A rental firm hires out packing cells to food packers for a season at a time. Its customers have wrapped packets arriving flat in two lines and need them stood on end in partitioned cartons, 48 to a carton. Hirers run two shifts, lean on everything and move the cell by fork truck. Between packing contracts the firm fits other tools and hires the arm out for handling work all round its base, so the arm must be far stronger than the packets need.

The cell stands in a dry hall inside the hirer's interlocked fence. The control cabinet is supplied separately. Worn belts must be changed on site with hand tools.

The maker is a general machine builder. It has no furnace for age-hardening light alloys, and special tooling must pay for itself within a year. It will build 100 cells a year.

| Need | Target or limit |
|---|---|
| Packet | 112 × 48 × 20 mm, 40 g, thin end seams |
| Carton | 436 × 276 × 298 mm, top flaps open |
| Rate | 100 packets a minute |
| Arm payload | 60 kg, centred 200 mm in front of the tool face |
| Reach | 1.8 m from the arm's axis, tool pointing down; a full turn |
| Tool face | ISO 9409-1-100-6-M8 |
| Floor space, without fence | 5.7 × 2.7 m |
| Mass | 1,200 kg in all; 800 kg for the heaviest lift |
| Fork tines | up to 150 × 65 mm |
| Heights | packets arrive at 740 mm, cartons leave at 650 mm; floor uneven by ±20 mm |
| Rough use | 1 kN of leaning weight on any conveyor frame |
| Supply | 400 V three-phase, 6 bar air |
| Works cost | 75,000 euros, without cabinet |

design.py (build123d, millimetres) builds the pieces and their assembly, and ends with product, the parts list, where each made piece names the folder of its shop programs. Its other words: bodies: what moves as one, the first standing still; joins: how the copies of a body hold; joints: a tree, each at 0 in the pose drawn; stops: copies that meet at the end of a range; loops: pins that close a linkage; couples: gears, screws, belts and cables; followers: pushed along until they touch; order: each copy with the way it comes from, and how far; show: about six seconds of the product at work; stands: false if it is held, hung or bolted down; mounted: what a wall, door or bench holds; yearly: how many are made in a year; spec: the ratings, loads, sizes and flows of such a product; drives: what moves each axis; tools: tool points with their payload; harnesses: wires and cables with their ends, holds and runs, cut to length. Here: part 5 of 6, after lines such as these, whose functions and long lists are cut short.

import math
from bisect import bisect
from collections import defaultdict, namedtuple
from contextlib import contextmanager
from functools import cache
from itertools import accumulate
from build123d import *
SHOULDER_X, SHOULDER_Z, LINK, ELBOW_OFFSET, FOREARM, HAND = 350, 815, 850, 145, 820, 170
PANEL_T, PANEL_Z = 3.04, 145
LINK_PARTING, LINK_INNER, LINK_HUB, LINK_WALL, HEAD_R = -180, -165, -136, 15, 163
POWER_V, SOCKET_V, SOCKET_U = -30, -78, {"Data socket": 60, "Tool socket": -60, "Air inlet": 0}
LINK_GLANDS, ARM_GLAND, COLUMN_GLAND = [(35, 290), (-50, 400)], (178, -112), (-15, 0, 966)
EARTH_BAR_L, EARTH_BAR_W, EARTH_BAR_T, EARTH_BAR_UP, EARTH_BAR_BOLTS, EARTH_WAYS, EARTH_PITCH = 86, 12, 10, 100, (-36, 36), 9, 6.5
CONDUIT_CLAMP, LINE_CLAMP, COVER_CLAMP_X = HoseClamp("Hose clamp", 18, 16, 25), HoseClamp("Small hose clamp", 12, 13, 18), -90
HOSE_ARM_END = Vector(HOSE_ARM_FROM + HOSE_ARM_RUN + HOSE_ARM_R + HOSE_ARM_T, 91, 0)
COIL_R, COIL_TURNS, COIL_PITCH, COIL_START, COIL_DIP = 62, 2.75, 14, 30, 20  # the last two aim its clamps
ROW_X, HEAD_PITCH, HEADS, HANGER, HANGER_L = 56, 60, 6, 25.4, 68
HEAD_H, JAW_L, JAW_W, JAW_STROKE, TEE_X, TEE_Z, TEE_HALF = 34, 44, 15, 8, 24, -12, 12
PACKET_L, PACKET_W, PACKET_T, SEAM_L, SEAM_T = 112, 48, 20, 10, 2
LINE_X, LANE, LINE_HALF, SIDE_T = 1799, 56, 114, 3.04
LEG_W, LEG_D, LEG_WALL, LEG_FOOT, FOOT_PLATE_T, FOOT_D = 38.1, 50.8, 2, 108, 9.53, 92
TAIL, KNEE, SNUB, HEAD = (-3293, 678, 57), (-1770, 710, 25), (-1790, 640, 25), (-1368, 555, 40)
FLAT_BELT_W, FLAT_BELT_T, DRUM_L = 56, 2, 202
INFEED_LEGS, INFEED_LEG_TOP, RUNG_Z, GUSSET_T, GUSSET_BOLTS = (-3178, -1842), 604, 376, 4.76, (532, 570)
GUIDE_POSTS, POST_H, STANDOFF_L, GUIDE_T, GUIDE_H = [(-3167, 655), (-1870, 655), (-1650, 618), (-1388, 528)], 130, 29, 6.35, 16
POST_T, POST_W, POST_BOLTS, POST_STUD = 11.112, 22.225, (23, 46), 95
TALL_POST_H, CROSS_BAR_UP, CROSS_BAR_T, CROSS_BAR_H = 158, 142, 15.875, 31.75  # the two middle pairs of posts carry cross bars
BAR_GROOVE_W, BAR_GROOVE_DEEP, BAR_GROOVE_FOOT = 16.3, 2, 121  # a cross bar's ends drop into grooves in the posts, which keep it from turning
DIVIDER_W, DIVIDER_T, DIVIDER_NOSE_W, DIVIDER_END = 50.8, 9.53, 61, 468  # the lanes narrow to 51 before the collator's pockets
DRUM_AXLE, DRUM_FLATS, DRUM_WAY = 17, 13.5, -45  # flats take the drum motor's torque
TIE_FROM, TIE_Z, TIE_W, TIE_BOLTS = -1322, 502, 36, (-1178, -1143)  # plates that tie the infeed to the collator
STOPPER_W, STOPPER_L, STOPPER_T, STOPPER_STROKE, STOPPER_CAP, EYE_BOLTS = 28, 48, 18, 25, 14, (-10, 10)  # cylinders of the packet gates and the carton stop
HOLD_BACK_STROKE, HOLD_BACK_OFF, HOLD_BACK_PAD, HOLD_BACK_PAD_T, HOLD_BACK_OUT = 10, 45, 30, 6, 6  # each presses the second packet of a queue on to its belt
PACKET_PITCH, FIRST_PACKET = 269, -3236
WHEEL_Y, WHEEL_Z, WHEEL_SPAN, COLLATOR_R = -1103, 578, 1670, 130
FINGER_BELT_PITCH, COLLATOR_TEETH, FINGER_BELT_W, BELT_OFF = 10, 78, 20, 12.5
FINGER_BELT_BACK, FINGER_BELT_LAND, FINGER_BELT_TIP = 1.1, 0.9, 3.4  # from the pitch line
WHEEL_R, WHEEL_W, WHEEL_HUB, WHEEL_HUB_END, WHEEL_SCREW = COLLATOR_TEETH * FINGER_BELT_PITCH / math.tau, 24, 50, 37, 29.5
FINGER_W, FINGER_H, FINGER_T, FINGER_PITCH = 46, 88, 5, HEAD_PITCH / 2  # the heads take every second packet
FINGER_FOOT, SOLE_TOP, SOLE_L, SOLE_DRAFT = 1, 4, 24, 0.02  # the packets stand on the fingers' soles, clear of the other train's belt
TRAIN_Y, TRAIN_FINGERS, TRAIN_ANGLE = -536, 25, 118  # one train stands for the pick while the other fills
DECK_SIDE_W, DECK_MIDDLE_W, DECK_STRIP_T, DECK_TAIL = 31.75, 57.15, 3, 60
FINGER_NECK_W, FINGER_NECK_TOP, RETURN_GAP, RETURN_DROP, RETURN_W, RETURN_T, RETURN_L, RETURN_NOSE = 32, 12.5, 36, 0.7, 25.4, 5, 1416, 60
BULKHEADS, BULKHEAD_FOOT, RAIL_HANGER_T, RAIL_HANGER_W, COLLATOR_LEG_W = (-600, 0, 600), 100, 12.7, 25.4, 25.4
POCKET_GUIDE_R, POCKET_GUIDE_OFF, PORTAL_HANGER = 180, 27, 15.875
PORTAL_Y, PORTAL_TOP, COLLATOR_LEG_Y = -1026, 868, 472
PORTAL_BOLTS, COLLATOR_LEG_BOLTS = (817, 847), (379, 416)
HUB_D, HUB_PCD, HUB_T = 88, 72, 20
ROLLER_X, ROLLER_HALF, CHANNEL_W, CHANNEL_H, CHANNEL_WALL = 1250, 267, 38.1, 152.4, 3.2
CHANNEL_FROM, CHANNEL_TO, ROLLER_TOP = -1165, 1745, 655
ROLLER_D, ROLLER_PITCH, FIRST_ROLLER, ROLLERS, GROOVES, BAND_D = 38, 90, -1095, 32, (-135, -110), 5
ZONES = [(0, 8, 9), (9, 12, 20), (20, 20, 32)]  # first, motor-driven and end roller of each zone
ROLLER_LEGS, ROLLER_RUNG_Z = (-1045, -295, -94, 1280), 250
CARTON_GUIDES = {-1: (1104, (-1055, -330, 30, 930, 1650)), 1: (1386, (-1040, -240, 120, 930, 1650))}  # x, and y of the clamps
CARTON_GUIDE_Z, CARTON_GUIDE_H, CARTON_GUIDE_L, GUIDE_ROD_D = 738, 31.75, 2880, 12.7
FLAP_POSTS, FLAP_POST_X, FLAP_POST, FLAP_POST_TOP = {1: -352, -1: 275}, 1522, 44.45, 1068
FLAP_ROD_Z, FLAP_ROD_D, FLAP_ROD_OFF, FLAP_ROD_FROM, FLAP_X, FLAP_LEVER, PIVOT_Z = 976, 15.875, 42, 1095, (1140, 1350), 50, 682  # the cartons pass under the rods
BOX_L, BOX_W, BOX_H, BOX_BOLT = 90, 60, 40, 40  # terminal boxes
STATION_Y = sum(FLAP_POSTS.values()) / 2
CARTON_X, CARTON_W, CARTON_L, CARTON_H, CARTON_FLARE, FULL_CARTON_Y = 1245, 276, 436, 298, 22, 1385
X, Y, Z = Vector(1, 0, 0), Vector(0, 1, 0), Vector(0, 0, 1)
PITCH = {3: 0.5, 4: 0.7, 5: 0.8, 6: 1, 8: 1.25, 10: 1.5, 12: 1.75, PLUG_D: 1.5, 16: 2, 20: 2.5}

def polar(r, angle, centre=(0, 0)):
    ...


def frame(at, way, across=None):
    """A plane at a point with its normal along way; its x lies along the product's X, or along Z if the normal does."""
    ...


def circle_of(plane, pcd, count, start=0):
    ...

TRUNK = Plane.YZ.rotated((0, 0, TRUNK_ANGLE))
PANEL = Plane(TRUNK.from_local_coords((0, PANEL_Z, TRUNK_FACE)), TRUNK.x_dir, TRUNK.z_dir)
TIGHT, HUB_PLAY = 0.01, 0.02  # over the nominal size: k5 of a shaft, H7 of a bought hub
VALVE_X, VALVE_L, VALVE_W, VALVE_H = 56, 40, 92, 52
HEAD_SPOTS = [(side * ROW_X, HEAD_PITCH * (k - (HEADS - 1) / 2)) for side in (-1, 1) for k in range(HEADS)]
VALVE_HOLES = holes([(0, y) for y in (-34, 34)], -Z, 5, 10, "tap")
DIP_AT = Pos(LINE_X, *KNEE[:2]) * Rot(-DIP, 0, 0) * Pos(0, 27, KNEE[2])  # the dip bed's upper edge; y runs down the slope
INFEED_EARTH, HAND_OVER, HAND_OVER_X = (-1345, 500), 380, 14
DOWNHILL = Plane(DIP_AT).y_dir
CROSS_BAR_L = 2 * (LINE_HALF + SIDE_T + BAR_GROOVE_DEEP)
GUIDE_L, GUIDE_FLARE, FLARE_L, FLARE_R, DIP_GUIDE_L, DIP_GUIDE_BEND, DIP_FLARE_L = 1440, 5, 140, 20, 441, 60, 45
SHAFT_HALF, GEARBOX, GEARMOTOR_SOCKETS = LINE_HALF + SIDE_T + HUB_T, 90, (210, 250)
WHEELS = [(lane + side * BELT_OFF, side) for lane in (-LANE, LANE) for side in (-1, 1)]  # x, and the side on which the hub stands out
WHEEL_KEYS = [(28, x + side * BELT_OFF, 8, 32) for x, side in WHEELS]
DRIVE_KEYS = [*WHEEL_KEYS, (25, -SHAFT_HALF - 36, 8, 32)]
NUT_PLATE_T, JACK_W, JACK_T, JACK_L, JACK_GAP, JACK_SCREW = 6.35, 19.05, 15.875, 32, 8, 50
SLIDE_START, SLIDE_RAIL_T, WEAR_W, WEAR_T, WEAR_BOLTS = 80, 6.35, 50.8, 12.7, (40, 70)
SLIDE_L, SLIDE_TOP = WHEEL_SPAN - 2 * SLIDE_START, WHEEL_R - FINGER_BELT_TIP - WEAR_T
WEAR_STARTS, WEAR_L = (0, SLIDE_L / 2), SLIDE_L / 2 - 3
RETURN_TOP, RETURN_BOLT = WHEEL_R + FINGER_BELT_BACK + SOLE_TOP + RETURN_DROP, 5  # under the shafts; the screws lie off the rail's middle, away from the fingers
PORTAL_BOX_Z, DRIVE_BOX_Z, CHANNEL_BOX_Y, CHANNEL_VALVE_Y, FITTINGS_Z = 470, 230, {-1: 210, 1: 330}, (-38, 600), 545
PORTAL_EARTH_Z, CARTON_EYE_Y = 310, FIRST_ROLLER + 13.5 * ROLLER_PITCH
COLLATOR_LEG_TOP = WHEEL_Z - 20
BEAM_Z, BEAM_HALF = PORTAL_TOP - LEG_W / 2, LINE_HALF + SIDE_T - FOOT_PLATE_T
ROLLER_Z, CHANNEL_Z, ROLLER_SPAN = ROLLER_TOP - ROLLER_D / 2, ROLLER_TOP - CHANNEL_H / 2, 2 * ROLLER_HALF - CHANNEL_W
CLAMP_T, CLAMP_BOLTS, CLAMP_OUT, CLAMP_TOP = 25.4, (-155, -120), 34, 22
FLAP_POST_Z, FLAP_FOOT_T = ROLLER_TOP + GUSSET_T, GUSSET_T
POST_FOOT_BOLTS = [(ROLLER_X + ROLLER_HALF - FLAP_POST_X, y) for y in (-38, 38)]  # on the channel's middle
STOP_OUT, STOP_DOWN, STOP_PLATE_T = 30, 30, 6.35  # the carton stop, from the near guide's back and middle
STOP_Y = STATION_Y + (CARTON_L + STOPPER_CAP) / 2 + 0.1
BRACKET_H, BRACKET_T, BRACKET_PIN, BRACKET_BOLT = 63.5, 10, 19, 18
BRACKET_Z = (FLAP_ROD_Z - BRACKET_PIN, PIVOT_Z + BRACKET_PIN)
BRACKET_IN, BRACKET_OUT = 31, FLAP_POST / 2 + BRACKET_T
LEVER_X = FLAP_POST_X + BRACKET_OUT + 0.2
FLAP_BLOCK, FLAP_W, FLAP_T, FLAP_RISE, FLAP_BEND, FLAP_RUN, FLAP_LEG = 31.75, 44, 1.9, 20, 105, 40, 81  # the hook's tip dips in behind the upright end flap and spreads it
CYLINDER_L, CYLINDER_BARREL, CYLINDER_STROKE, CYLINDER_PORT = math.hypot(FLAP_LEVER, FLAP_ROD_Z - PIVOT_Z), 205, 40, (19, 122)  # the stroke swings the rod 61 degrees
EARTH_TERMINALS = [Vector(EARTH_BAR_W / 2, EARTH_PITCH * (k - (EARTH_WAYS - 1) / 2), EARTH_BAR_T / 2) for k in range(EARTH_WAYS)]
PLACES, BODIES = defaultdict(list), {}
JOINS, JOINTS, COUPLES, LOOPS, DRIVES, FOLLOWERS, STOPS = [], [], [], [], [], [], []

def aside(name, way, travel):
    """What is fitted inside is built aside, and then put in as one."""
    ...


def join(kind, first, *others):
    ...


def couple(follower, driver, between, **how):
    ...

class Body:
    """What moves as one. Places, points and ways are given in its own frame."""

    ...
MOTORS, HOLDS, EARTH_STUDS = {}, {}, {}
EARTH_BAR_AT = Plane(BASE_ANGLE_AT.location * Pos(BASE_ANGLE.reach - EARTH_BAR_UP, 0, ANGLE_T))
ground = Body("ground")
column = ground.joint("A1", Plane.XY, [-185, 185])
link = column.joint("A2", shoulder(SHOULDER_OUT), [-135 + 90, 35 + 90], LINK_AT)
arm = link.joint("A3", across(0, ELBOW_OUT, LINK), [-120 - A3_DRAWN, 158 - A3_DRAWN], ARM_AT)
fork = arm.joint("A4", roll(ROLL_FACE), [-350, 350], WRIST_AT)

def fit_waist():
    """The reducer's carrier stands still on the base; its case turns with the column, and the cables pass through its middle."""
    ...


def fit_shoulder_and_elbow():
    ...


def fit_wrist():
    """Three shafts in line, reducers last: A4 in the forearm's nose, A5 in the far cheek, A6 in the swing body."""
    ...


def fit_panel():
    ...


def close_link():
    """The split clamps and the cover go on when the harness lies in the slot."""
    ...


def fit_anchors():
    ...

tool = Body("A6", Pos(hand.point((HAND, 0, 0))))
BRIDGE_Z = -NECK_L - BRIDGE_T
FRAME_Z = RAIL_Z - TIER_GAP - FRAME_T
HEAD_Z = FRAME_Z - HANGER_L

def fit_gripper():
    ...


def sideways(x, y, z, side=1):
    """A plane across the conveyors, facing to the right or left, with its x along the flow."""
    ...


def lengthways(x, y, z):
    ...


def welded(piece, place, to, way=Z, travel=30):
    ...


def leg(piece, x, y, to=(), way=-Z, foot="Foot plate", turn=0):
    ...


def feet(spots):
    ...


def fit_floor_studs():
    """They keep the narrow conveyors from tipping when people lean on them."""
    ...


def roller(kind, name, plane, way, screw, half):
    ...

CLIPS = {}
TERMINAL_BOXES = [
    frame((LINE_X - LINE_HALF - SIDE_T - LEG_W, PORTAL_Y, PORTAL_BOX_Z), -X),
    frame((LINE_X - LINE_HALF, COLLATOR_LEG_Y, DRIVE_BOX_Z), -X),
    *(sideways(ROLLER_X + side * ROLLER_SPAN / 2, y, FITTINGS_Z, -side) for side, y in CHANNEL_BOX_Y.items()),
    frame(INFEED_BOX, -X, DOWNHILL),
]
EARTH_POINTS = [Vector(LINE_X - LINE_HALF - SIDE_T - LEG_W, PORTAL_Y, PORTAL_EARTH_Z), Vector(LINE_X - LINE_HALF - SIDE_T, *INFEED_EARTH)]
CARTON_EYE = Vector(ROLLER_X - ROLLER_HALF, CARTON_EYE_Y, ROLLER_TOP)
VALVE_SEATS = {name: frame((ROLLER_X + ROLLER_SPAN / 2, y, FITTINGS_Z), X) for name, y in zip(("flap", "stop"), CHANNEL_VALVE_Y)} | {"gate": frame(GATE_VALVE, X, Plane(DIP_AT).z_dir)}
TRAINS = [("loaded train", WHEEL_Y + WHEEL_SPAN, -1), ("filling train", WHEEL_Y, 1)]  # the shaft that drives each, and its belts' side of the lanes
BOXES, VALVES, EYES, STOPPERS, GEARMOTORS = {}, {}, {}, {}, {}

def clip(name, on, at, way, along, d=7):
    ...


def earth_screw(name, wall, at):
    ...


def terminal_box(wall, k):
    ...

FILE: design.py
def valve(name, wall):
    plane = VALVE_SEATS[name]
    VALVES[name] = ground.fit("Valve block", plane, -X)
    ground.screw("Screw M5x12", [plane.offset(wall).from_local_coords(h.at) for h in VALVE_HOLES], X, 50)


def photocell(name, plane, screw="Screw M4x18"):
    EYES[name] = ground.fit("Photocell", plane, plane.z_dir, 20), plane
    ground.screw(screw, [plane.from_local_coords((0, v, 12)) for v in EYE_BOLTS], plane.z_dir)


def stopper(name, plane):
    """Its spring holds the rod out in the way; air draws it back."""
    rod = ground.joint(name, frame(plane.offset(STOPPER_T / 2).origin, plane.y_dir), [0, STOPPER_STROKE], kind="slide")
    unit = ground.unit("Stopper", plane, [("body", ground), ("rod", rod)], plane.y_dir, 50)
    ground.screw("Screw M4x25", [plane.from_local_coords((u, 0, STOPPER_T)) for u in EYE_BOLTS], plane.z_dir)
    DRIVES.append({"joint": name, "by": unit, "rated": 35, "peak": 45, "speed": 300})
    STOPPERS[name] = unit[0], plane


def fit_guides(side):
    outer, out = LINE_HALF + SIDE_T, X * side
    posts = [Vector(LINE_X + side * outer, y, z) for y, z in GUIDE_POSTS]
    studs = [p + Z * POST_STUD for p in posts]
    for piece, spots in (("Guide post", posts[::3]), ("Tall guide post", posts[1:3])):
        ground.fit_all(piece, [frame(p + out * POST_T / 2, Z, -out) for p in spots], out)
    ground.screw("Button screw M6x25", [p + out * POST_T + Z * up for p in posts for up in POST_BOLTS], out)
    ground.fit_all("Guide spacer", [frame(p, -out) for p in studs])
    inward, slope = -out * (STANDOFF_L + GUIDE_T), (studs[3] - studs[2]).normalized()
    ground.fit("Packet guide", frame(studs[0] + inward - Y * 40, out, Y))
    ground.fit("Dip guide", frame(studs[2] + inward - slope * DIP_GUIDE_BEND, out, slope))
    ground.screw("Screw M5x45", [p + out * POST_T for p in studs], out)


def hold_back(name, seat):
    """Its spring keeps the pad off the packets; air presses it down."""
    plane = seat.offset(HOLD_BACK_OFF)
    rod = ground.joint(name, frame(plane.offset(STOPPER_T / 2).origin, -plane.y_dir), [0, HOLD_BACK_STROKE], kind="slide")
    ground.fit_all("Hold-back spacer", [frame(seat.from_local_coords((u, 0)), seat.z_dir) for u in EYE_BOLTS])
    unit = ground.unit("Hold-back", plane, [("body", ground), ("rod", rod), ("pad", rod)], plane.z_dir, 30)
    ground.screw("Screw M4x70", [plane.from_local_coords((u, 0, STOPPER_T)) for u in EYE_BOLTS], plane.z_dir)
    DRIVES.append({"joint": name, "by": unit[:2], "rated": 15, "peak": 18, "speed": 300})
    STOPPERS[name] = unit[0], plane


def fit_gates(divider):
    """When the photocells on the second cross bar see a packet wait at both gates, one valve lifts the gates and sets the hold-backs of the first bar on the packets behind."""
    for name, (y, z) in zip(("hold-back bar", "gate bar"), GUIDE_POSTS[1:3]):
        middle = Vector(LINE_X, y, z + CROSS_BAR_UP)
        cross_bar = ground.fit("Cross bar", frame(middle - X * CROSS_BAR_L / 2, X, Y))
        for side in (-1, 1):
            ground.fit("Knurled knob", frame(middle + X * side * (CROSS_BAR_L / 2 - BAR_GROOVE_DEEP + POST_T), X * side), X * side, 30)
        for lane, x in (("far", -LANE), ("near", LANE)):
            back, face = (middle + Vector(x, side * CROSS_BAR_T / 2) for side in (-1, 1))
            if name == "gate bar":
                stopper(f"{lane} gate", frame(face, Y, -X))
                photocell(f"{lane} arrival", frame(back, -Y, Z))
            else:
                hold_back(f"{lane} hold-back", frame(face, Y, -X))
        clip(name, cross_bar, middle + Vector(-95, 0, CROSS_BAR_H / 2), Z, X, 9)
    for lane, x in (("far", -HAND_OVER_X), ("near", HAND_OVER_X)):
        photocell(f"{lane} tail", Plane(DIP_AT * Pos(x, HAND_OVER, SIDE_T + DIVIDER_T)))
    clip("divider", divider, Plane(DIP_AT).from_local_coords((0, 250, SIDE_T + DIVIDER_T)), Plane(DIP_AT).z_dir, DOWNHILL)
    clip("hold-back side", "Far infeed side-1", (LINE_X - LINE_HALF - SIDE_T, -1710, 610), -X, DOWNHILL, 9)

def fit_infeed():
    top, outer = TAIL[1] + TAIL[2], LINE_HALF + SIDE_T
    flat, slot = Pos(LINE_X, TAIL[0] + 45, top), Vector(0, *polar(1, DRUM_WAY))
    with aside("infeed", -Y, 200):
        bed = ground.fit("Slider bed", flat * Pos(0, 0, -SIDE_T))
        sides = {side: welded(piece, sideways(LINE_X + side * (LINE_HALF + SIDE_T / 2) - SIDE_T / 2, *TAIL[:2]), [bed], X * side) for side, piece in ((-1, "Far infeed side"), (1, "Infeed side"))}
        dip_bed = welded("Dip bed", DIP_AT * Pos(0, 0, -SIDE_T), sides.values(), Z, 60)
        welded("Lane divider", flat * lengthways(0, 0, 4.763).location, [bed])
        divider = welded("Dip divider", DIP_AT * Pos(0, 0, SIDE_T), [welded("Divider packer", DIP_AT, [dip_bed])])
        for side, wall in sides.items():
            outside, inside = (LINE_X + side * middle - GUSSET_T / 2 for middle in (outer + GUSSET_T / 2, LINE_HALF - GUSSET_T / 2))
            for y in INFEED_LEGS:
                welded("Gusset", sideways(outside, y, GUSSET_BOLTS[0]), [wall], X * side)
            welded("Tie plate", sideways(outside, TIE_FROM, TIE_Z), [wall], X * side)
            welded("Drum bracket", frame((inside, *HEAD[:2]), X, slot), [wall], X * -side)
        spots = [(LINE_X + side * (outer - LEG_W / 2), y) for y in INFEED_LEGS for side in sides]
        for name, left, right in zip(("tail", "knee"), spots[::2], spots[1::2]):
            with aside(f"{name} trestle", -Z, 120):
                rung = ground.fit("Infeed rung", frame((left[0] + LEG_W / 2, left[1], RUNG_Z), X))
                for side, (x, y) in zip(sides, (left, right)):
                    tube = leg("Infeed leg", x, y, [rung], X * side, turn=90 - 90 * side)
                    welded("Infeed leg cap", Pos(x, y, INFEED_LEG_TOP), [tube])
                    ground.rivet_nuts(tube, 8, [(LINE_X + side * outer, y, z) for z in GUSSET_BOLTS], X * side)
        for side in sides:
            bolts = [Vector(LINE_X + side * outer, y, z) for y in INFEED_LEGS for z in GUSSET_BOLTS]
            ground.screw("Button screw M8x20", [p + X * side * GUSSET_T for p in bolts], X * side)
            ground.rivet_nuts(sides[side], 6, [(LINE_X + side * outer, y, z + up) for y, z in GUIDE_POSTS for up in POST_BOLTS], X * side)
        earth_screw("infeed", sides[-1], EARTH_POINTS[1])
        terminal_box(sides[-1], 5)
        valve("gate", SIDE_T)
        feet(spots)
        drums = [roller(kind, name, frame((LINE_X, *at[:2]), X, way), [way * 220, *further] if further else way, "Button screw M8x16", outer) for kind, name, at, way, *further in (  # the knee roller comes in from the side, above the foot plates
            ("Drum motor", "infeed", HEAD, slot), ("Tail drum", "tail drum", TAIL, -Y), ("Belt roller", "knee roller", KNEE, -Z, X * 300), ("Belt roller", "snub roller", SNUB, -Z))]
        clip("drum", sides[-1], Vector(LINE_X - LINE_HALF, *HEAD[:2]) + slot * 80, X, slot)
        belts = ground.fit_all("Infeed belt", [sideways(LINE_X + x - FLAT_BELT_W / 2, *TAIL[:2]) for x in (-LANE, LANE)], "wound")
        for side in sides:
            fit_guides(side)
        fit_gates(divider)
    for side in sides:
        ground.screw("Button screw M8x20", [(LINE_X + side * (outer + GUSSET_T), y, TIE_Z) for y in TIE_BOLTS], X * side)
    for turning, _, shell in drums[1:]:
        couple(turning, drums[0][0], [shell, drums[0][2]], belt=belts[0], **({"crossed": True} if turning.name == "snub roller" else {}))
    DRIVES.append({"joint": "infeed", "by": list(drums[0][1:]), "rated": 8, "peak": 16, "speed": 720})
    lying = Pos(0, 0, FLAT_BELT_T + PACKET_T / 2) * Rot(90, 0, 0)
    for belt, x in zip(belts, (-LANE, LANE)):
        level, dipping = [Pos(LINE_X + x, FIRST_PACKET + k * PACKET_PITCH, top) for k in range(6)], [DIP_AT * Pos(x, y, 0) for y in (38, 310)]
        for places, back in ((level, 60), (dipping, 37)):
            join("rests", belt, *ground.fit_all("Packet", [p * lying for p in places], [Z * 20, Y * -back, Z * 100]))


def on_belt(x, s):
    """A place on the finger belts' backs, s along them from the top of the front wheels; z points away from the belts."""
    turn = min(max(-s / WHEEL_R, 0), math.pi)
    return Pos(LINE_X + x, WHEEL_Y, WHEEL_Z) * Rot(math.degrees(turn), 0, 0) * Pos(0, s + turn * WHEEL_R, WHEEL_R + FINGER_BELT_BACK)


def on_sole(along):
    return Pos(0, along, SOLE_TOP - SOLE_DRAFT * (along - SEAM_T / 2) + PACKET_L / 2)


def fit_collator_shaft(name, y, driven):
    """The shaft drives the belts on the driven side of both lanes; those of the other train run on idler wheels."""
    outer, inward = LINE_HALF + SIDE_T, Y if y == WHEEL_Y else -Y
    axis = frame((LINE_X, y, WHEEL_Z), X)
    turning, wheels = ground.joint(name, axis), {}
    for side in (-1, 1):
        ground.fit("Hub nut plate", sideways(LINE_X + side * LINE_HALF, y, WHEEL_Z, -side), [X * -side * 50, Z * -200])
    for x, side in sorted(WHEELS, key=lambda wheel: -abs(wheel[0])):
        seat = frame(axis.offset(x).origin, X * side)
        way = [X * -side * 25, Z * -260] if x * side > 0 else [Z * -30, inward * 90, Z * -230]
        if side == driven:
            wheels[x] = turning, turning.fit("Collator wheel", seat, way)
        else:
            idler = ground.joint(f"{name} {'near' if x > 0 else 'far'} idler", axis.offset(x))
            wheels[x] = idler, ground.unit("Idler wheel", seat, [("rim", idler), ("hub", turning)], way, 0)[0]
    with aside(f"{name} shaft", X, 360):
        shaft = turning.fit("Drive shaft", axis)
        turning.keys(shaft, axis, WHEEL_KEYS)
    turning.screw("Set screw M6x8", [axis.offset(x + side * WHEEL_SCREW).origin - Z * (14 + TIGHT / 2 + 8) for x, side in WHEELS], -Z, 120)
    for side in (-1, 1):
        face = sideways(LINE_X + side * outer, y, WHEEL_Z, side)
        with aside(f"{name} hub {'near' if side > 0 else 'far'}", X * side, 100):
            ground.bearing(6205, face, turning, X * -side, seat=ground.fit("Bearing hub", face), shaft=shaft)
        if y > WHEEL_Y:  # jack screws tension the belts
            tip = face.from_local_coords((-HUB_D / 2, 0, JACK_W / 2))
            ground.nuts(8, [tip - Y * (JACK_GAP + JACK_T)], -Y, X * side * 30)
            ground.screw(f"Screw M8x{JACK_SCREW}", [tip - Y * JACK_SCREW], -Y)
        if side < 0:
            turning.keys(shaft, axis, DRIVE_KEYS[-1:])
            GEARMOTORS[name] = ground.unit("Servo gearmotor", face.offset(HUB_T), [("case", ground), ("sleeve", turning, -90)], -X, 80)
            DRIVES.append({"joint": name, "by": GEARMOTORS[name], "rated": 45, "peak": 120, "speed": 600, "brake": True})
        ground.screw("Screw M6x100" if side < 0 else "Button screw M6x30", circle_of(face.offset(HUB_T + 70 * (side < 0)), HUB_PCD, 4, 45), X * side)
    return wheels


def fit_collator():
    outer, middle = LINE_HALF + SIDE_T, WHEEL_Y + WHEEL_SPAN / 2
    rails = [(Vector(LINE_X + lane + side * (RETURN_GAP + RETURN_W) / 2, middle, WHEEL_Z - RETURN_TOP), side) for lane in (-LANE, LANE) for side in (-1, 1)]
    with aside("collator", Y, 60):
        sides = {-1: ground.fit("Collator side", sideways(LINE_X - outer, WHEEL_Y, WHEEL_Z))}
        walls = [welded("Bulkhead", frame((LINE_X, middle + along + GUSSET_T / 2, WHEEL_Z), -Y), [sides[-1]], X) for along in BULKHEADS]
        for wall, along in zip(walls, BULKHEADS):
            join("weld", wall, *ground.fit_all("Rail hanger", [Pos(p + Vector(side * RETURN_BOLT, along)) for p, side in rails], -Z))
        for x in (-LANE, LANE):
            welded("Slide rail", lengthways(LINE_X + x, WHEEL_Y + SLIDE_START, WHEEL_Z + SLIDE_TOP - SLIDE_RAIL_T / 2), walls)
        welded("Side deck strip", sideways(LINE_X - LINE_HALF + DECK_SIDE_W / 2, WHEEL_Y, WHEEL_Z), [sides[-1]], X, 240)
        welded("Middle deck strip", sideways(LINE_X, WHEEL_Y, WHEEL_Z), walls, X, 160)
        near_strip = welded("Side deck strip", sideways(LINE_X + LINE_HALF - DECK_SIDE_W / 2, WHEEL_Y, WHEEL_Z), walls, X, 50)
        sides[1] = welded("Collator side", sideways(LINE_X + LINE_HALF, WHEEL_Y, WHEEL_Z), [*walls, near_strip], X)
        rear = [(LINE_X + side * (LINE_HALF - COLLATOR_LEG_W / 2), COLLATOR_LEG_Y) for side in sides]
        front = [(LINE_X + side * (outer + LEG_W / 2), PORTAL_Y) for side in sides]
        legs, posts = [], []
        for side, spot, portal in zip(sides, rear, front):
            bolts = [Vector(LINE_X + side * LINE_HALF, COLLATOR_LEG_Y, z) for z in COLLATOR_LEG_BOLTS]
            with aside(f"{'near' if side > 0 else 'far'} collator leg", X * -side, 30):
                legs.append(leg("Collator leg", *spot, [sides[side]]))
                welded("Collator leg cap", Pos(*spot, COLLATOR_LEG_TOP), legs[-1:])
                ground.rivet_nuts(legs[-1], 8, bolts, X * side)
            ground.screw("Button screw M8x20", [p + X * side * SIDE_T for p in bolts], X * side)
            posts.append(leg("Portal leg", *portal, [sides[side]], X * side, "Portal foot plate"))
            welded("Beam cap", Pos(*portal, PORTAL_TOP - SIDE_T), posts[-1:])
            welded("Jack block", Pos(LINE_X + side * (outer + JACK_W / 2), WHEEL_Y + WHEEL_SPAN - HUB_D / 2 - JACK_GAP - JACK_T / 2, WHEEL_Z - JACK_L / 2), [sides[side]], X * side)
            ground.rivet_nuts(sides[side], 8, [(LINE_X + side * outer, y, TIE_Z) for y in TIE_BOLTS], X * side)
        feet(rear + front)
        terminal_box(posts[0], 1)
        terminal_box(legs[0], 2)
        earth_screw("collator", posts[0], EARTH_POINTS[0])
        shafts = {side: fit_collator_shaft(name, y, side) for name, y, side in TRAINS}
        noses = [Vector(LINE_X + x, WHEEL_Y + SLIDE_START + start, WHEEL_Z + SLIDE_TOP + WEAR_T / 2) for x in (-LANE, LANE) for start in WEAR_STARTS]
        ground.fit_all("Wear strip", [frame(p, Y) for p in noses])
        ground.screw("Screw M5x12", [p + Y * along for p in noses for along in WEAR_BOLTS], Z, 30)
        loaded = [TRAIN_Y - WHEEL_Y + k * FINGER_PITCH for k in range(TRAIN_FINGERS)]
        filling = [math.radians(90 - TRAIN_ANGLE) * WHEEL_R - k * FINGER_PITCH for k in range(TRAIN_FINGERS)]
        runs = {1: ((filling[:9], -Y), (filling[9:], -Z)), -1: ((loaded, Z),)}
        fingers = {}
        for x, side in WHEELS:
            belt = ground.fit("Finger belt", sideways(LINE_X + x, WHEEL_Y, WHEEL_Z), "wound")
            (driver, wheel), (idler, rim), lane = shafts[side][x], shafts[-side][x], x - side * BELT_OFF
            couple(idler, driver, [rim, wheel], belt=belt)
            fingers[lane, side] = [name for run, way in runs[side] for name in ground.fit_all("Finger", [on_belt(lane, s) * Rot(0, 0, 90 - 90 * side) for s in run], way, 10)]
            join("weld", belt, *fingers[lane, side])
        for p, side in rails:
            ground.fit("Near return rail" if side > 0 else "Far return rail", frame(p - Z * RETURN_T / 2, Y), [X * side * 7, Z * -100])
            ground.screw("Button screw M6x16", [p + Vector(side * RETURN_BOLT, along, -RETURN_T) for along in BULKHEADS], -Z)
        with aside("portal beam", Z - Y, 150):
            beam = ground.fit("Portal beam", frame((LINE_X - BEAM_HALF, PORTAL_Y, BEAM_Z), X))
            for side in sides:
                welded("Beam end plate", sideways(LINE_X + side * (BEAM_HALF + FOOT_PLATE_T / 2) - FOOT_PLATE_T / 2, PORTAL_Y, BEAM_Z), [beam], X * side)
            for x, side in ((LINE_X + lane + side * POCKET_GUIDE_OFF, side) for lane in (-LANE, LANE) for side in sides):
                hanger = welded("Portal hanger", Pos(x + side * (SIDE_T + PORTAL_HANGER / 2), PORTAL_Y, WHEEL_Z + COLLATOR_R), [beam], -Y, 40)
                welded("Pocket guide", sideways(x + (side - 1) * SIDE_T / 2, WHEEL_Y, WHEEL_Z), [hanger], -Y, 40)
        for side in sides:
            bolts = [Vector(LINE_X + side * outer, PORTAL_Y, z) for z in PORTAL_BOLTS]
            ground.fit_all("Crush sleeve", [frame(p, X * side) for p in bolts], X * side, 45)
            ground.screw("Button screw M6x50", [p + X * side * LEG_W for p in bolts], X * side)
    for x in (-LANE, LANE):
        standing = [(finger, on_belt(x, s) * Rot(0, 0, 180) * on_sole(FINGER_PITCH / 2)) for s, finger in zip(loaded, fingers[x, -1])][1:]
        leaning = [(finger, on_belt(x, s) * on_sole((FINGER_T + PACKET_T) / 2)) for s, finger in zip(filling, fingers[x, 1])][1:5]
        for finger, place in standing + leaning:
            join("rests", finger, ground.fit("Packet", place, Plane(place).z_dir, 120))


def fit_flap_holder(inward, y):
    """A post with a rod that swings two flaps into the carton's mouth; inward is the way along the conveyor to the carton."""
    name = "front flaps" if inward > 0 else "rear flaps"
    turn = Rot(0, 0, 0) if inward > 0 else Rot(180, 0, 0)
    ground.rivet_nuts("Near channel-1", 8, [(FLAP_POST_X + dx, y + dy, ROLLER_TOP) for dx, dy in POST_FOOT_BOLTS], Z)
    with aside(f"{name} post", Z, 30):
        post = ground.fit("Flap post", Pos(FLAP_POST_X, y, FLAP_POST_Z))
        welded("Post foot", Pos(FLAP_POST_X, y, ROLLER_TOP), [post], -Z)
        welded("Post cap", Pos(FLAP_POST_X, y, FLAP_POST_TOP - SIDE_T), [post])
    ground.screw("Button screw M8x20", [(FLAP_POST_X + dx, y + dy, FLAP_POST_Z) for dx, dy in POST_FOOT_BOLTS], Z)
    ground.rivet_nuts(post, 6, [(FLAP_POST_X + FLAP_POST / 2, y, z + dz) for z in BRACKET_Z for dz in (-BRACKET_BOLT, BRACKET_BOLT)], X)
    upper, lower = ground.fit_all("Post bracket", [Pos(FLAP_POST_X, y, z) * turn for z in BRACKET_Z], X, 70)
    ground.screw("Button screw M6x25", [(FLAP_POST_X + BRACKET_OUT, y, z + dz) for z in BRACKET_Z for dz in (-BRACKET_BOLT, BRACKET_BOLT)], X)
    rod_y, eye_x = y + inward * FLAP_ROD_OFF, LEVER_X + FOOT_PLATE_T
    axis = frame((0, rod_y, FLAP_ROD_Z), X, Y * inward)
    pivot, pin = Vector(eye_x + 6.2, rod_y, PIVOT_Z), Vector(eye_x + 6.2, rod_y + inward * FLAP_LEVER, FLAP_ROD_Z)
    for end, way in ((BRACKET_OUT, X), (-BRACKET_IN, -X)):
        ground.hub("Flap bush", frame(axis.offset(FLAP_POST_X + end).origin, -way), upper, way, 25)
    flaps = ground.joint(name, frame(axis.offset(FLAP_POST_X).origin, X * inward))
    with aside(f"{name} rod", X, 480):
        rod = flaps.fit("Flap rod", axis.offset(FLAP_ROD_FROM))
        join("weld", rod, flaps.fit("Flap lever", axis.offset(LEVER_X), X))
    flaps.fit("Shaft collar", frame((FLAP_POST_X - 43.2, rod_y, FLAP_ROD_Z), X), -X, 400)
    flaps.screw("Set screw M6x8", [(FLAP_POST_X - 37.2, rod_y, FLAP_ROD_Z + FLAP_ROD_D / 2 + 8)], Z)
    for x in FLAP_X[::-1]:
        seat = Pos(x, rod_y, FLAP_ROD_Z) * Rot(0, 0, 90 - 90 * inward) * Rot(FLAP_RISE, 0, 0)
        up = Plane(seat).z_dir
        flaps.fit("Flap block", seat * Plane((-FLAP_W / 2, 0, 0), x_dir=Y, z_dir=X).location, -X, x - FLAP_ROD_FROM + 30)
        flaps.fit("Set screw M6x8", frame(seat.position - up * (FLAP_ROD_D / 2 + 8), -up), -up, 45)
        flaps.fit("Flap", seat * Plane((0, FLAP_RUN, FLAP_BLOCK / 2 + FLAP_T), x_dir=-Y, z_dir=-Z).location, Z, 80)
        flaps.screw("Screw M5x8", [seat.position + up * (FLAP_BLOCK / 2 + FLAP_T) + X * dx for dx in (-12, 12)], up)
    ground.hub("Cylinder pivot", frame((FLAP_POST_X + BRACKET_OUT, pivot.Y, pivot.Z), X), lower, X, kind="glue")
    stroke = frame(pivot, (pin - pivot).normalized())
    barrel = ground.joint(f"{name} cylinder", frame(pivot, X))
    piston = barrel.joint(f"{name} stroke", stroke.offset(150), [0, CYLINDER_STROKE], kind="slide")
    DRIVES.append({"joint": piston.name, "by": ground.unit("Air cylinder", stroke, [("barrel", barrel), ("rod", piston)], X, 40), "rated": 150, "peak": 170, "speed": 300})
    ground.fit("Shoulder screw", frame(pivot - X * 6.2, X), X, 30)
    flaps.fit("Shoulder screw", frame(pin - X * 6.2, X), X, 30)
    LOOPS.append({"between": [piston.name, name], "at": pin, "axis": X})


CARTON_FREE = {"front flaps stroke": CYLINDER_STROKE, "rear flaps stroke": CYLINDER_STROKE, "carton stop": STOPPER_STROKE}


def fit_roller_conveyor():
    with aside("roller frame", Z, 60):
        rungs = ground.fit_all("Roller rung", [frame((ROLLER_X - ROLLER_SPAN / 2, y, ROLLER_RUNG_Z), X) for y in ROLLER_LEGS])
        for side, piece in ((-1, "Far channel"), (1, "Near channel")):
            x = ROLLER_X + side * ROLLER_HALF
            heads = [welded("Leg head plate", Pos(x, y, ROLLER_TOP - CHANNEL_H - GUSSET_T), [leg("Roller leg", x, y, [rung], X * side)]) for y, rung in zip(ROLLER_LEGS, rungs)]
            channel = welded(piece, lengthways(x, CHANNEL_FROM, CHANNEL_Z), heads)
            for y, way in ((CHANNEL_FROM, -Y), (CHANNEL_TO, Y)):
                welded("Channel cap", frame((x, y, CHANNEL_Z), way), [channel], way)
        feet([(ROLLER_X + side * ROLLER_HALF, y) for side in (-1, 1) for y in ROLLER_LEGS])
        terminal_box("Far channel-1", 3)
        terminal_box("Near channel-1", 4)
        ground.rivet_nuts("Far channel-1", 4, [CARTON_EYE + Y * dy for dy in EYE_BOLTS], Z)
        photocell("carton", frame(CARTON_EYE, Z), "Screw M4x22")  # it sees the carton's front just before the stop
        clip("eye top", "Far channel-1", CARTON_EYE + Y * 150, Z, Y, 4)
        clip("eye side", "Far channel-1", (ROLLER_X - ROLLER_SPAN / 2, CARTON_EYE_Y + 3 * ROLLER_PITCH, ROLLER_Z - 10), X, Z, 4)
        for name in ("flap", "stop"):
            valve(name, CHANNEL_WALL)
        for k, y in enumerate((-180, 600, 420), 1):
            clip(f"roller {k}", "Far channel-1", (ROLLER_X - ROLLER_SPAN / 2, y, FITTINGS_Z - 12), X, Y)
        for k, (y, d) in enumerate(((-200, 7), (130, 7), (440, 4)), 1):
            clip(f"hose {k}", "Near channel-1", (ROLLER_X + ROLLER_HALF, y, ROLLER_TOP - CHANNEL_H), -Z, X, d)
        clip("stop hose", "Near channel-1", (ROLLER_X + ROLLER_HALF, STOP_Y, ROLLER_TOP), Z, X, 4)
    axes = [sideways(ROLLER_X, FIRST_ROLLER + k * ROLLER_PITCH, ROLLER_Z) for k in range(ROLLERS)]
    rollers = [ground.joint(f"roller {k + 1}", axis) for k, axis in enumerate(axes)]
    units = [ground.unit("Motor roller" if k in [z[1] for z in ZONES] else "Roller", axis, [("axle", ground), ("shell", rollers[k])], Z, 50) for k, axis in enumerate(axes)]
    for side in (-1, 1):
        ground.screw("Screw M8x16", [a.origin + X * side * (ROLLER_SPAN / 2 + CHANNEL_WALL) for a in axes], X * side, 55)
    for first, driven, end in ZONES:
        DRIVES.append({"joint": rollers[driven].name, "by": units[driven], "rated": 1.2, "peak": 3, "speed": 1200})
        for k, band in enumerate(ground.fit_all("Round belt", [axes[k].offset(GROOVES[k % 2]) for k in range(first, end - 1)], "wound"), first):
            follower, driver = (k, k + 1) if k < driven else (k + 1, k)
            couple(rollers[follower], rollers[driver], [units[follower][1], units[driver][1]], belt=band)
    for side, (x, clamps) in CARTON_GUIDES.items():
        face = ROLLER_X + side * (ROLLER_HALF + CHANNEL_W / 2)
        which = "Near" if side > 0 else "Far"
        bolts = [Vector(face, y, CARTON_GUIDE_Z + dz) for y in clamps for dz in CLAMP_BOLTS]
        ground.rivet_nuts(f"{which} channel-1", 6, bolts, X * side)
        ground.fit_all("Guide clamp", [Plane((face, y + side * CLAMP_T / 2, CARTON_GUIDE_Z), x_dir=X * side, z_dir=Y * -side) for y in clamps], X * side, 20)
        ground.fit_all("Large washer", [frame(p + X * side * 16, X * side) for p in bolts], X * side, 10)
        ground.screw("Screw M6x30", [p + X * side * 17.6 for p in bolts], X * side)
        with aside(f"{which.lower()} carton guide", X * -side, 100):
            rail = ground.fit("Carton guide", lengthways(x + side * 3.175, CHANNEL_FROM + 10, CARTON_GUIDE_Z))
            for y in clamps:
                welded(f"{which} guide rod", frame((x + side * 6.35, y, CARTON_GUIDE_Z), X * side), [rail], X * side)
            if side > 0:
                stop_seat = frame((x + 6.35, STOP_Y + STOPPER_T / 2, CARTON_GUIDE_Z), -Y)
                welded("Stop plate", stop_seat.offset(-STOP_PLATE_T), [rail], X)
        ground.fit_all("Star knob", [Pos(face + side * CLAMP_OUT, y, CARTON_GUIDE_Z + GUIDE_ROD_D / 2) for y in clamps], Z, 30)
    for piece, y, travel, first in (("Open carton", STATION_Y, 900, {"after": CARTON_FREE}), ("Carton", FULL_CARTON_Y, 140, {})):
        carton = ground.joint(piece.lower(), lengthways(CARTON_X, y, ROLLER_TOP), [0, travel], kind="slide", loose=True, **first)
        carton.fit(piece, Pos(CARTON_X, y, ROLLER_TOP), Y, CHANNEL_TO + CARTON_L - y)
    stopper("carton stop", frame(stop_seat.from_local_coords((STOP_OUT, -STOP_DOWN)), -Y, -Z))
    for inward, y in FLAP_POSTS.items():
        fit_flap_holder(inward, y)


fit_waist()
fit_shoulder_and_elbow()
fit_wrist()
fit_gripper()
fit_panel()
close_link()
ANCHORED = fit_anchors()
fit_roller_conveyor()
fit_collator()
fit_infeed()
ANCHORED += fit_floor_studs()


# ---------------------------------------------------------------- wiring
# The cabinet stands apart: it holds the drives, the 24 V supply and the two-channel stop circuit,
# which takes the torque off all drives and lets the brakes close. Each circuit below has its fuse or breaker there.
# The cell runs only inside its installer's fence, whose door is in that circuit: arm, belts and fingers have no guards of their own.
#   400 V three-phase, six servo drives: power socket -> loose cores, which bear the waist's twist -> from the column's clamp, one screened cable a motor,
#     its screen earthed at the motor's plug; 10.5 A for A1 and A2, 8 A for A3, 3.5 A for A4 to A6
#   Earth: the power socket's leading contact and housing -> earth bar -> each motor, the base casting and the connector panel, a terminal each
#   24 V, 6 A, brake outputs: the power socket's last contacts, beyond the empty rows -> two cores of each motor cable
#   24 V, 0.4 A, and RS-422: data socket -> resolver board (12 V excitation, 3.3 V logic) -> one screened cable of four pairs a resolver and winding sensor;
#     if this supply fails, the board's supercapacitors keep it counting until the brakes have stopped the arm
#   24 V, 0.2 A, two valve outputs: tool socket -> tool cable -> the gripper's valves; 6 bar from the air inlet, beside it
#   230 V, 0.7 A, inverter -> drum motor; 230 V, 4.5 A, two servo drives with brake output and encoder input -> collator gearmotors
#   24 V, 6 A, three roller drivers -> motor rollers; 24 V; 24 V, three outputs -> valves of gates with hold-backs, flaps and carton stop

DATA_NETS = ["+24V", "GND", "TX+", "TX-", "RX+", "RX-"]
COLOURS = ["brown", "white", "green", "yellow", "grey", "pink", "blue", "red", "black"]


def resolver_nets(axis):
    """Four twisted pairs, and the screen's drain wire."""
    return ["EXC+", "EXC-", f"SIN{axis}+", f"SIN{axis}-", f"COS{axis}+", f"COS{axis}-", f"TEMP{axis}", "GND", "GND"]


def signal_cable(kind, d, first, second, nets, amps=0.05, shift=0):
    return {"kind": kind, "d": d, "from": first, "to": second, "cores": [[net, str(pin), str(pin + shift), colour, amps] for pin, (net, colour) in enumerate(zip(nets, COLOURS), 1)]}


def motor_cores(name, amps, brake=True):
    """The net, section, colour and current of each."""
    size = 2.5 if amps > 6 else 0.75
    power = [(f"{name} U", size, "black", amps), (f"{name} V", size, "brown", amps), (f"{name} W", size, "grey", amps), ("PE", size, "green-yellow", 0)]
    return power + [(f"{name} brake", 0.75, "red", 1), (f"{name} brake return", 0.75, "blue", 1)] * brake


def motor_cable(name, first, second, amps, shift=0, brake=True):
    cores = motor_cores(name, amps, brake)
    make_up, d = ("4x2.5+2x0.75", 10.5) if amps > 6 else (f"{len(cores)}x0.75", 8)
    return {"kind": f"{make_up} screened robot cable 600 V", "d": d, "from": first, "to": second,
            "cores": [[net, str(pin + shift), str(pin), f"{colour} {size} mm2", load] for pin, (net, size, colour, load) in enumerate(cores, 1)]}


def hose(d, first, second):
    return {"kind": "PU hose 6x4" if d == 6 else "PU hose 4x2.5", "d": d, "from": first, "to": second}


def end(body, copy, by, at, out, **more):
    return {"on": copy, "by": by, "at": body.point(at), "out": body.way(out), **more}


def earth_ring(name, out):
    screw, seat, way = EARTH_STUDS[name]
    return end(ground, screw, "ring M4" if "M4" in screw else "ring M6", seat, out, row=way)


def earth_terminals(first, count=1):
    middle = (EARTH_TERMINALS[first] + EARTH_TERMINALS[first + count - 1]) / 2
    return end(ground, "Earth bar-1", "ferrule", EARTH_BAR_AT.from_local_coords(middle), -Z, row=EARTH_BAR_AT.y_dir, pitch=EARTH_PITCH)


def base_earths():
    """From the earth bar to the power socket's leading contact, the connector panel and the base casting."""
    for name, terminal, out, length in (("socket", 0, -TRUNK.x_dir, 260), ("panel", 7, Z, 260), ("base", 8, TRUNK.z_dir, 225)):
        yield {"name": f"{name.title()} earth", "after": "@panel", "ends": {"bar": earth_terminals(terminal), "ring": earth_ring(name, out)},
               "runs": [["bar", length, "ring"]], "wires": [["PE", "bar.1", "ring.1", "4 mm2 flex green-yellow"]]}


def valve_port(k, by, x, z):
    return end(tool, f"Valve block-{k}", by, ((2 * k - 3) * VALVE_X + x, VALVE_W / 2, BRIDGE_Z - z), Y)


def neck_coil():
    """Loose turns, which open and close as A6 turns; the first leads in close to the neck."""
    top = HAND - HOSE_ARM_END.X - LINE_CLAMP.height / 2
    return [tool.point((*polar(COIL_R - 6 * max(3 - k, 0), COIL_START - 45 * k), top - COIL_PITCH * k / 8)) for k in range(round(8 * COIL_TURNS))]


def arm_harness():
    inward = -PANEL.z_dir
    ends = {
        "power": end(ground, "Power socket-1", "heavy-duty 46", PANEL.from_local_coords((0, POWER_V, -8)), inward, row=PANEL.x_dir, amps=16),
        "earth": earth_terminals(1, 6),
        "jackets": {"by": "strip", "body": column.name, "at": Vector(COLUMN_GLAND) - Z * 25, "along": Z},
        "tool": end(ground, "Tool socket-1", "solder", PANEL.from_local_coords((SOCKET_U["Tool socket"], SOCKET_V, PANEL_T - 14)), inward, row=PANEL.x_dir, pitch=2.5),
        "air": end(ground, "Air inlet-1", "fitting", PANEL.from_local_coords((SOCKET_U["Air inlet"], SOCKET_V, PANEL_T - 14)), inward),
        "valves": valve_port(2, "M8 4", 10, 12),
        "valve air": valve_port(2, "fitting", 12, 40),
    }
    cables = [signal_cable("3x0.25 robot cable", 4.5, "tool", "valves", ["valve 1", "valve 2", "valve return"], 0.1), hose(6, "air", "valve air")]
    wires = []
    for k, amps in enumerate((10.5, 10.5, 8, 3.5, 3.5, 3.5), 1):
        for name, plug, (socket, mouth) in zip((f"m{k}", f"r{k}"), ("M23 6", "M17 9"), MOTORS[f"A{k}"][1]):
            ends[name] = end(ground, socket, plug, mouth.origin, mouth.z_dir, keyed="by its length and axis number")
        ends[f"j{k}"] = {"board": "Resolver board-1", "ref": f"J{k}", "keyed": "by its axis number"}
        starts = [*(f"power.{3 * k - n}" for n in (2, 1, 0)), f"earth.{k}", f"power.{33 + 2 * k}", f"power.{34 + 2 * k}"]
        wires += [[net, start, f"jackets.{pin}", f"{size} mm2 flex 600 V {colour}", load] for pin, (start, (net, size, colour, load)) in enumerate(zip(starts, motor_cores(f"A{k}", amps)), 6 * k - 5)]
        cables += [motor_cable(f"A{k}", "jackets", f"m{k}", amps, 6 * k - 6), signal_cable("9x0.14 screened robot cable, twisted pairs", 5.7, f"j{k}", f"r{k}", resolver_nets(k))]
    runs = [
        *([name, length, "base"] for name, length in (("power", 135), ("tool", 225), ("air", 215), *((f"j{k}", 400) for k in range(1, 7)))),
        ["earth", 120, "base"],
        {"via": ["base", 905, (-12, 17, 240), (0, 0, 430), "jackets", 40, "column"], "cover": "braid"},  # a loose braid, in which each core twists on its own
        {"via": ["column", 1150, (-60, 110, 1300), (200, 150, 1250), "link in"], "cover": "braid"},
        {"via": ["link in", 275, link.point((-8, LINK_INNER - 85, 345)), "link out"], "cover": "braid"},
        {"via": ["link out", 1170, (60, 220, 1300), (-90, 240, 1480), "forearm"], "cover": "braid"},
        *(["column", length, (10, 130, 1070), name] for name, length in (("m1", 580), ("r1", 530))),
        *(["column", length, (50, 70, 1060), name] for name, length in (("m2", 470), ("r2", 515))),
        *(["forearm", length, name] for name, length in (("m3", 185), ("r3", 225))),
        *(["forearm", length, arm.point((-110, 190, -50)), arm.point((-190, 200, 10)), name] for name, length in (("m4", 365), ("r4", 415), ("m5", 560), ("r5", 610), ("m6", 445), ("r6", 510))),
        {"via": ["forearm", 220, "under elbow", 170, "elbow"], "cover": "white conduit 13"},
        {"via": ["elbow", 1150, arm.point((260, 260, 160)), arm.point((400, 450, 210)), arm.point((560, 300, 180)), "fork"], "cover": "white conduit 13"},
        {"via": ["fork", 450, fork.point((40, 200, -10)), fork.point((70, 210, -130)), "swing"], "cover": "grey spiral"},
        {"via": ["swing", 1140, *neck_coil(), "gripper"], "cover": "grey spiral"},
        *(["gripper", length, name] for name, length in (("valves", 120), ("valve air", 130))),
    ]
    return {"name": "Arm", "after": "@panel", "ends": ends, "holds": HOLDS, "runs": runs, "cables": cables, "wires": wires}


def lead(name, first, second, cable, *way, **more):
    """A harness of one cable or hose; way: lengths, points and holds in turn."""
    holds = {f"h{k}": stop for k, stop in enumerate(way) if isinstance(stop, dict)}
    return {"name": name, "ends": {"a": first, "b": second}, "holds": holds, "runs": [["a", *(f"h{k}" if f"h{k}" in holds else stop for k, stop in enumerate(way)), "b"]], "cables": [cable], **more}


def gripper_leads():
    def tee(k, side):
        x, y = HEAD_SPOTS[k]
        fitting = f"Air gripper tee-{k - k // HEADS}" if k % HEADS else f"Air gripper elbow-{k // HEADS + 1}"
        return end(tool, fitting, "fitting", (x + TEE_X, y + side * TEE_HALF, HEAD_Z + TEE_Z), Y * side)
    yield lead("Valve link", valve_port(2, "M8 3", -10, 12), valve_port(1, "M8 3", 10, 12), signal_cable("2x0.25 cable", 4, "a", "b", ["valve 1", "valve return"], 0.1), 125)
    yield lead("Valve air link", valve_port(2, "fitting", -12, 30), valve_port(1, "fitting", 12, 30), hose(6, "a", "b"), 140)
    for row in (1, 2):
        yield lead(f"Row {row} air", valve_port(row, "fitting", 0, 44), tee(row * HEADS - 1, 1), hose(4, "a", "b"), 220 + 40 * row, tool.point(((2 * row - 3) * 20, 150, FRAME_Z + 20)), tool.point(((2 * row - 3) * 20, 190, FRAME_Z - 20)))
        for k in range((row - 1) * HEADS, row * HEADS - 1):
            yield lead(f"Head {k + 1} air", tee(k + 1, -1), tee(k, 1), hose(4, "a", "b"), HEAD_PITCH - 2 * TEE_HALF, after=tee(k + 1, -1)["on"])

def conveyor_leads():
    """The leads end in the terminal boxes; the cabinet's cables plug into these, and the works' air line into the valves."""
    def on(copy, plane, by, at, out):
        return end(Body("ground", plane.location), copy, by, at, out)

    def terminal(k, side, across):
        return on(BOXES[k], TERMINAL_BOXES[k - 1], "lead", (side * (BOX_L / 2 + 12), across, BOX_H / 2), X * side)

    def port(name, by, side, x, z):
        """side: toward the conveyor's end, or its start."""
        return on(VALVES[name], VALVE_SEATS[name], by, (x, -side * VALVE_W / 2, -z), Y * -side)

    def coil(name, side, box, *way, **more):
        return lead(f"{name.title()} valve", port(name, "M8 3", side, 10, 36), box, signal_cable("2x0.25 cable", 4, "a", "b", [f"{name} valve", "0V"], 0.1), *way, **more)

    def inlet_of(name):
        return on(*STOPPERS[name], "fitting", (0, STOPPER_L / 2 + 8, STOPPER_T / 2), Y)

    def stopper_hose(name, outlet, *way, **more):
        return lead(f"{name.capitalize()} air", inlet_of(name), outlet, hose(4, "a", "b"), *way, **more)
    drum = on("Drum motor axle-1", Plane(PLACES["Drum motor axle"][0]), "lead", (DRUM_AXLE / 2, 0, 5 - LINE_HALF), X)
    yield lead("Drum motor", drum, terminal(1, -1, 12), motor_cable("drum", "a", "b", 0.7, brake=False) | {"d": 7}, 72, CLIPS["drum"], 385)
    for (name, y, _), box, lengths in zip(TRAINS, (2, 5), ((250, 270), (320, 250))):
        power, encoder = (end(ground, GEARMOTORS[name][0], plug, (LINE_X - SHAFT_HALF - 36, y - along, WHEEL_Z - 52), -Z) for plug, along in zip(("M17 6", "M12 8"), GEARMOTOR_SOCKETS))
        yield lead(f"{name.capitalize()} motor", power, terminal(box, 1, 12), motor_cable(name, "a", "b", 4.5), lengths[0])
        yield lead(f"{name.capitalize()} encoder", encoder, terminal(box, 1, -12), signal_cable("6x0.14 screened cable, twisted pairs", 5, "a", "b", DATA_NETS), lengths[1])
    ends = {name: on(*seat, "lead", *(((0, -16, 6), -Y) if "tail" in name else ((10, 0, 6), X))) for name, seat in EYES.items() if name != "carton"}
    runs = [["far arrival", 54, "gate bar"], ["near arrival", 175, "gate bar"], ["far tail", 120, "divider"], ["near tail", 116, "divider"], ["divider", 255, "gate bar"],
            {"via": ["gate bar", 225, (LINE_X - LINE_HALF - 40, -1650, 770), (LINE_X - LINE_HALF - 40, -1625, 680), "box"], "cover": "ties"}]
    yield {"name": "Photocells", "ends": ends | {"box": terminal(5, -1, -12)}, "holds": {name: CLIPS[name] for name in ("gate bar", "divider")}, "runs": runs,
           "cables": [signal_cable("3x0.14 cable", 3.5, name, "box", ["+24V", name, "0V"], shift=3 * k) for k, name in enumerate(ends)]}
    yield coil("gate", -1, terminal(5, -1, 12), 90)
    for name, z, length in (("far gate", 24, 360), ("near gate", 42, 520)):
        yield stopper_hose(name, port("gate", "fitting", -1, -12, z), length, (LINE_X - 90, -1630, 800 + z), (LINE_X - LINE_HALF - 10 - z, -1630, 700))
    lanes = {"far": (-12, 110), "near": (10, 195)}  # place of the valve's port, and the length from the cylinder to the cross bar's clip
    yield {"name": "Hold-back air", "holds": {name: CLIPS[f"hold-back {name}"] for name in ("bar", "side")}, "cables": [hose(4, lane, f"{lane} port") for lane in lanes],
           "ends": {lane: inlet_of(f"{lane} hold-back") for lane in lanes} | {f"{lane} port": port("gate", "fitting", -1, x, 10) for lane, (x, _) in lanes.items()},
           "runs": [["bar", 320, "side"], *(run for lane, (_, length) in lanes.items() for run in ([lane, length, "bar"], ["side", 145, f"{lane} port"]))]}
    rings = {"collator": earth_ring("collator", Z), "infeed": earth_ring("infeed", -Z)}
    yield {"name": "Frame earths", "ends": rings | {"box": terminal(1, -1, -12)}, "runs": [["box", 120, "collator"], ["box", 415, "infeed"]],
           "wires": [["PE", f"box.{k}", f"{name}.1", "2.5 mm2 green-yellow"] for k, name in enumerate(rings, 1)]}
    yield lead("Carton photocell", on(*EYES["carton"], "lead", (0, 16, 6), Y), terminal(3, 1, 12), signal_cable("3x0.14 cable", 3.5, "a", "b", ["+24V", "carton", "0V"]), 136, CLIPS["eye top"], 150, CLIPS["eye side"], 170)
    yield coil("flap", 1, terminal(4, -1, -12), 280, after="@roller frame")
    yield coil("stop", -1, terminal(4, 1, -12), 145, after="@roller frame")
    yield stopper_hose("carton stop", port("stop", "fitting", -1, -12, 42), 110, CLIPS["stop hose"], 410, CLIPS["hose 3"], 155, after="@roller frame")
    nets = ["roller U", "roller V", "roller W", "hall A", "hall B", "hall C", "hall supply", "hall return"]
    ways = [(-1, -12, 250, CLIPS["roller 1"], 345), (-1, 12, 210), (1, -12, 165, CLIPS["roller 2"], 190, CLIPS["roller 3"], 160)]
    for k, ((_, driven, _), (side, across, *way)) in enumerate(zip(ZONES, ways), 1):
        axle = end(ground, f"Motor roller axle-{k}", "lead", (ROLLER_X - ROLLER_SPAN / 2 + 6, FIRST_ROLLER + driven * ROLLER_PITCH, ROLLER_Z - 7), -Z)
        yield lead(f"Motor roller {k}", axle, terminal(3, side, across), signal_cable("8x0.34 cable", 6.5, "a", "b", nets, 2), *way)
    for k, side in ((1, -1), (2, 1)):
        inlet = on(f"Air cylinder barrel-{k}", Plane(PLACES["Air cylinder barrel"][k - 1]), "fitting", (CYLINDER_PORT[0], 0, CYLINDER_PORT[1] - 12), -Z)
        yield lead(f"Flap cylinder {k}", inlet, port("flap", "fitting", side, -12, 42), hose(6, "a", "b"), 365, CLIPS[f"hose {k}"], 165)


DATA_SOCKET = end(ground, "Data socket-1", "solder", PANEL.from_local_coords((SOCKET_U["Data socket"], SOCKET_V, PANEL_T - 14)), -PANEL.z_dir, row=PANEL.x_dir, pitch=2)
HARNESSES = [
    arm_harness(),
    *base_earths(),
    lead("Data", DATA_SOCKET, {"board": "Resolver board-1", "ref": "J7"}, signal_cable("6x0.14 screened cable, twisted pairs", 5, "a", "b", DATA_NETS, 0.4), 300, after="Resolver board-1"),
    *gripper_leads(),
    *conveyor_leads(),
]

# ---------------------------------------------------------------- bill of materials

ORANGE, GREY, BLACK = "#f0560f paint", "#55595c paint", "#17181a paint"
MADE = {
    ("ductile iron", BLACK): ["Base frame"],
    ("ductile iron", ORANGE): ["Column"],
    ("aluminium A356", ORANGE): ["Link arm", "Forearm housing", "Wrist fork", "Swing body", "Near cheek cover", "Far cheek cover"],
    ("aluminium 6061-T6", ORANGE): ["Elbow motor plate", "Wrist motor plate", "Wrist housing", "Bearing cap"],
    ("aluminium 6061-T6", "aluminium"): ["Waist deck", "Cable tube", "Gripper neck", "Tier spacer", "Bearing hub", "Input cover"],
    ("aluminium 6061-T6", "#70767a paint"): ["Gripper pillar", "Gripper rails", "Head hanger", "Post bracket", "Flap block"],
    ("aluminium 6061-T6", BLACK): ["Gripper bridge", "Gripper frame", "Short quill", "Long quill"],
    ("alloy steel 42CrMo4", "blackened steel"): ["Waist wheel", "Waist pinion"],
    ("steel C45", "blackened steel"): [
        "Elbow shaft", "Elbow coupling", "A4 shaft", "A5 shaft", "A6 shaft", "Short cross shaft", "Long cross shaft", "A5 cross shaft", "A5 stub shaft", "Roll flange", "Gear spacer",
        "Bearing cartridge", "A5 cartridge", "Trunnion cartridge", "Short quill shaft", "Long quill shaft", "Elbow screw ring", "Wrist screw ring"],
    ("mild steel S235", "blackened steel"): ["Stop ring", "Stop block"],
    ("steel C45", "zinc steel"): ["Tool flange", "Drive shaft", "Cylinder pivot"],
    ("mild steel S235", ORANGE): ["Fork pocket", "Pocket bar", "Flap post", "Post foot", "Post cap", "Flap", "Harness cover"],
    ("mild steel S235", GREY): [
        "Infeed side", "Slider bed", "Dip bed", "Lane divider", "Dip divider", "Gusset", "Infeed leg", "Infeed rung", "Guide post", "Foot plate", "Portal foot plate", "Collator side", "Bulkhead", "Slide rail",
        "Collator leg", "Portal leg", "Portal beam", "Portal hanger", "Pocket guide", "Near channel", "Far channel", "Channel cap", "Beam cap", "Infeed leg cap", "Collator leg cap", "Roller leg", "Leg head plate", "Roller rung",
        "Far infeed side", "Divider packer", "Drum bracket", "Tie plate", "Tall guide post", "Cross bar", "Beam end plate", "Jack block", "Hub nut plate", "Rail hanger"],
    ("mild steel S235", "#7d8184 paint"): ["Side deck strip", "Middle deck strip"],
    ("stainless steel 304", "stainless steel"): ["Packet guide", "Dip guide", "Carton guide", "Near guide rod", "Far guide rod", "Flap rod", "Flap lever", "Stop plate", "Far return rail", "Near return rail"],
    ("acetal (POM)", "black plastic"): ["Guide clamp", "Wear strip"],
    ("mild steel S235", BLACK): ["Connector panel", "Board cover", "Base bracket", "Column bracket", "Hose arm"],
    ("FR4", "green plastic"): ["Resolver board"],
    ("TPU", "white plastic"): ["Finger"],
}


def threads(rows):
    return [{"male": False, "d": h.d, "pitch": PITCH[h.d], "from": h.at, "to": h.at + h.way * h.depth} for h in rows if h.kind.startswith("tap")]


def stud(m, z0, z1, pitch=None, male=True):
    return [{"male": male, "d": m, "pitch": pitch or PITCH[m], "from": [0, 0, z0], "to": [0, 0, z1]}]


def bought(name, material, finish, grams=None, **more):
    return {"bought": name, "material": material, "finish": finish, **({"grams": grams} if grams else {}), **more}
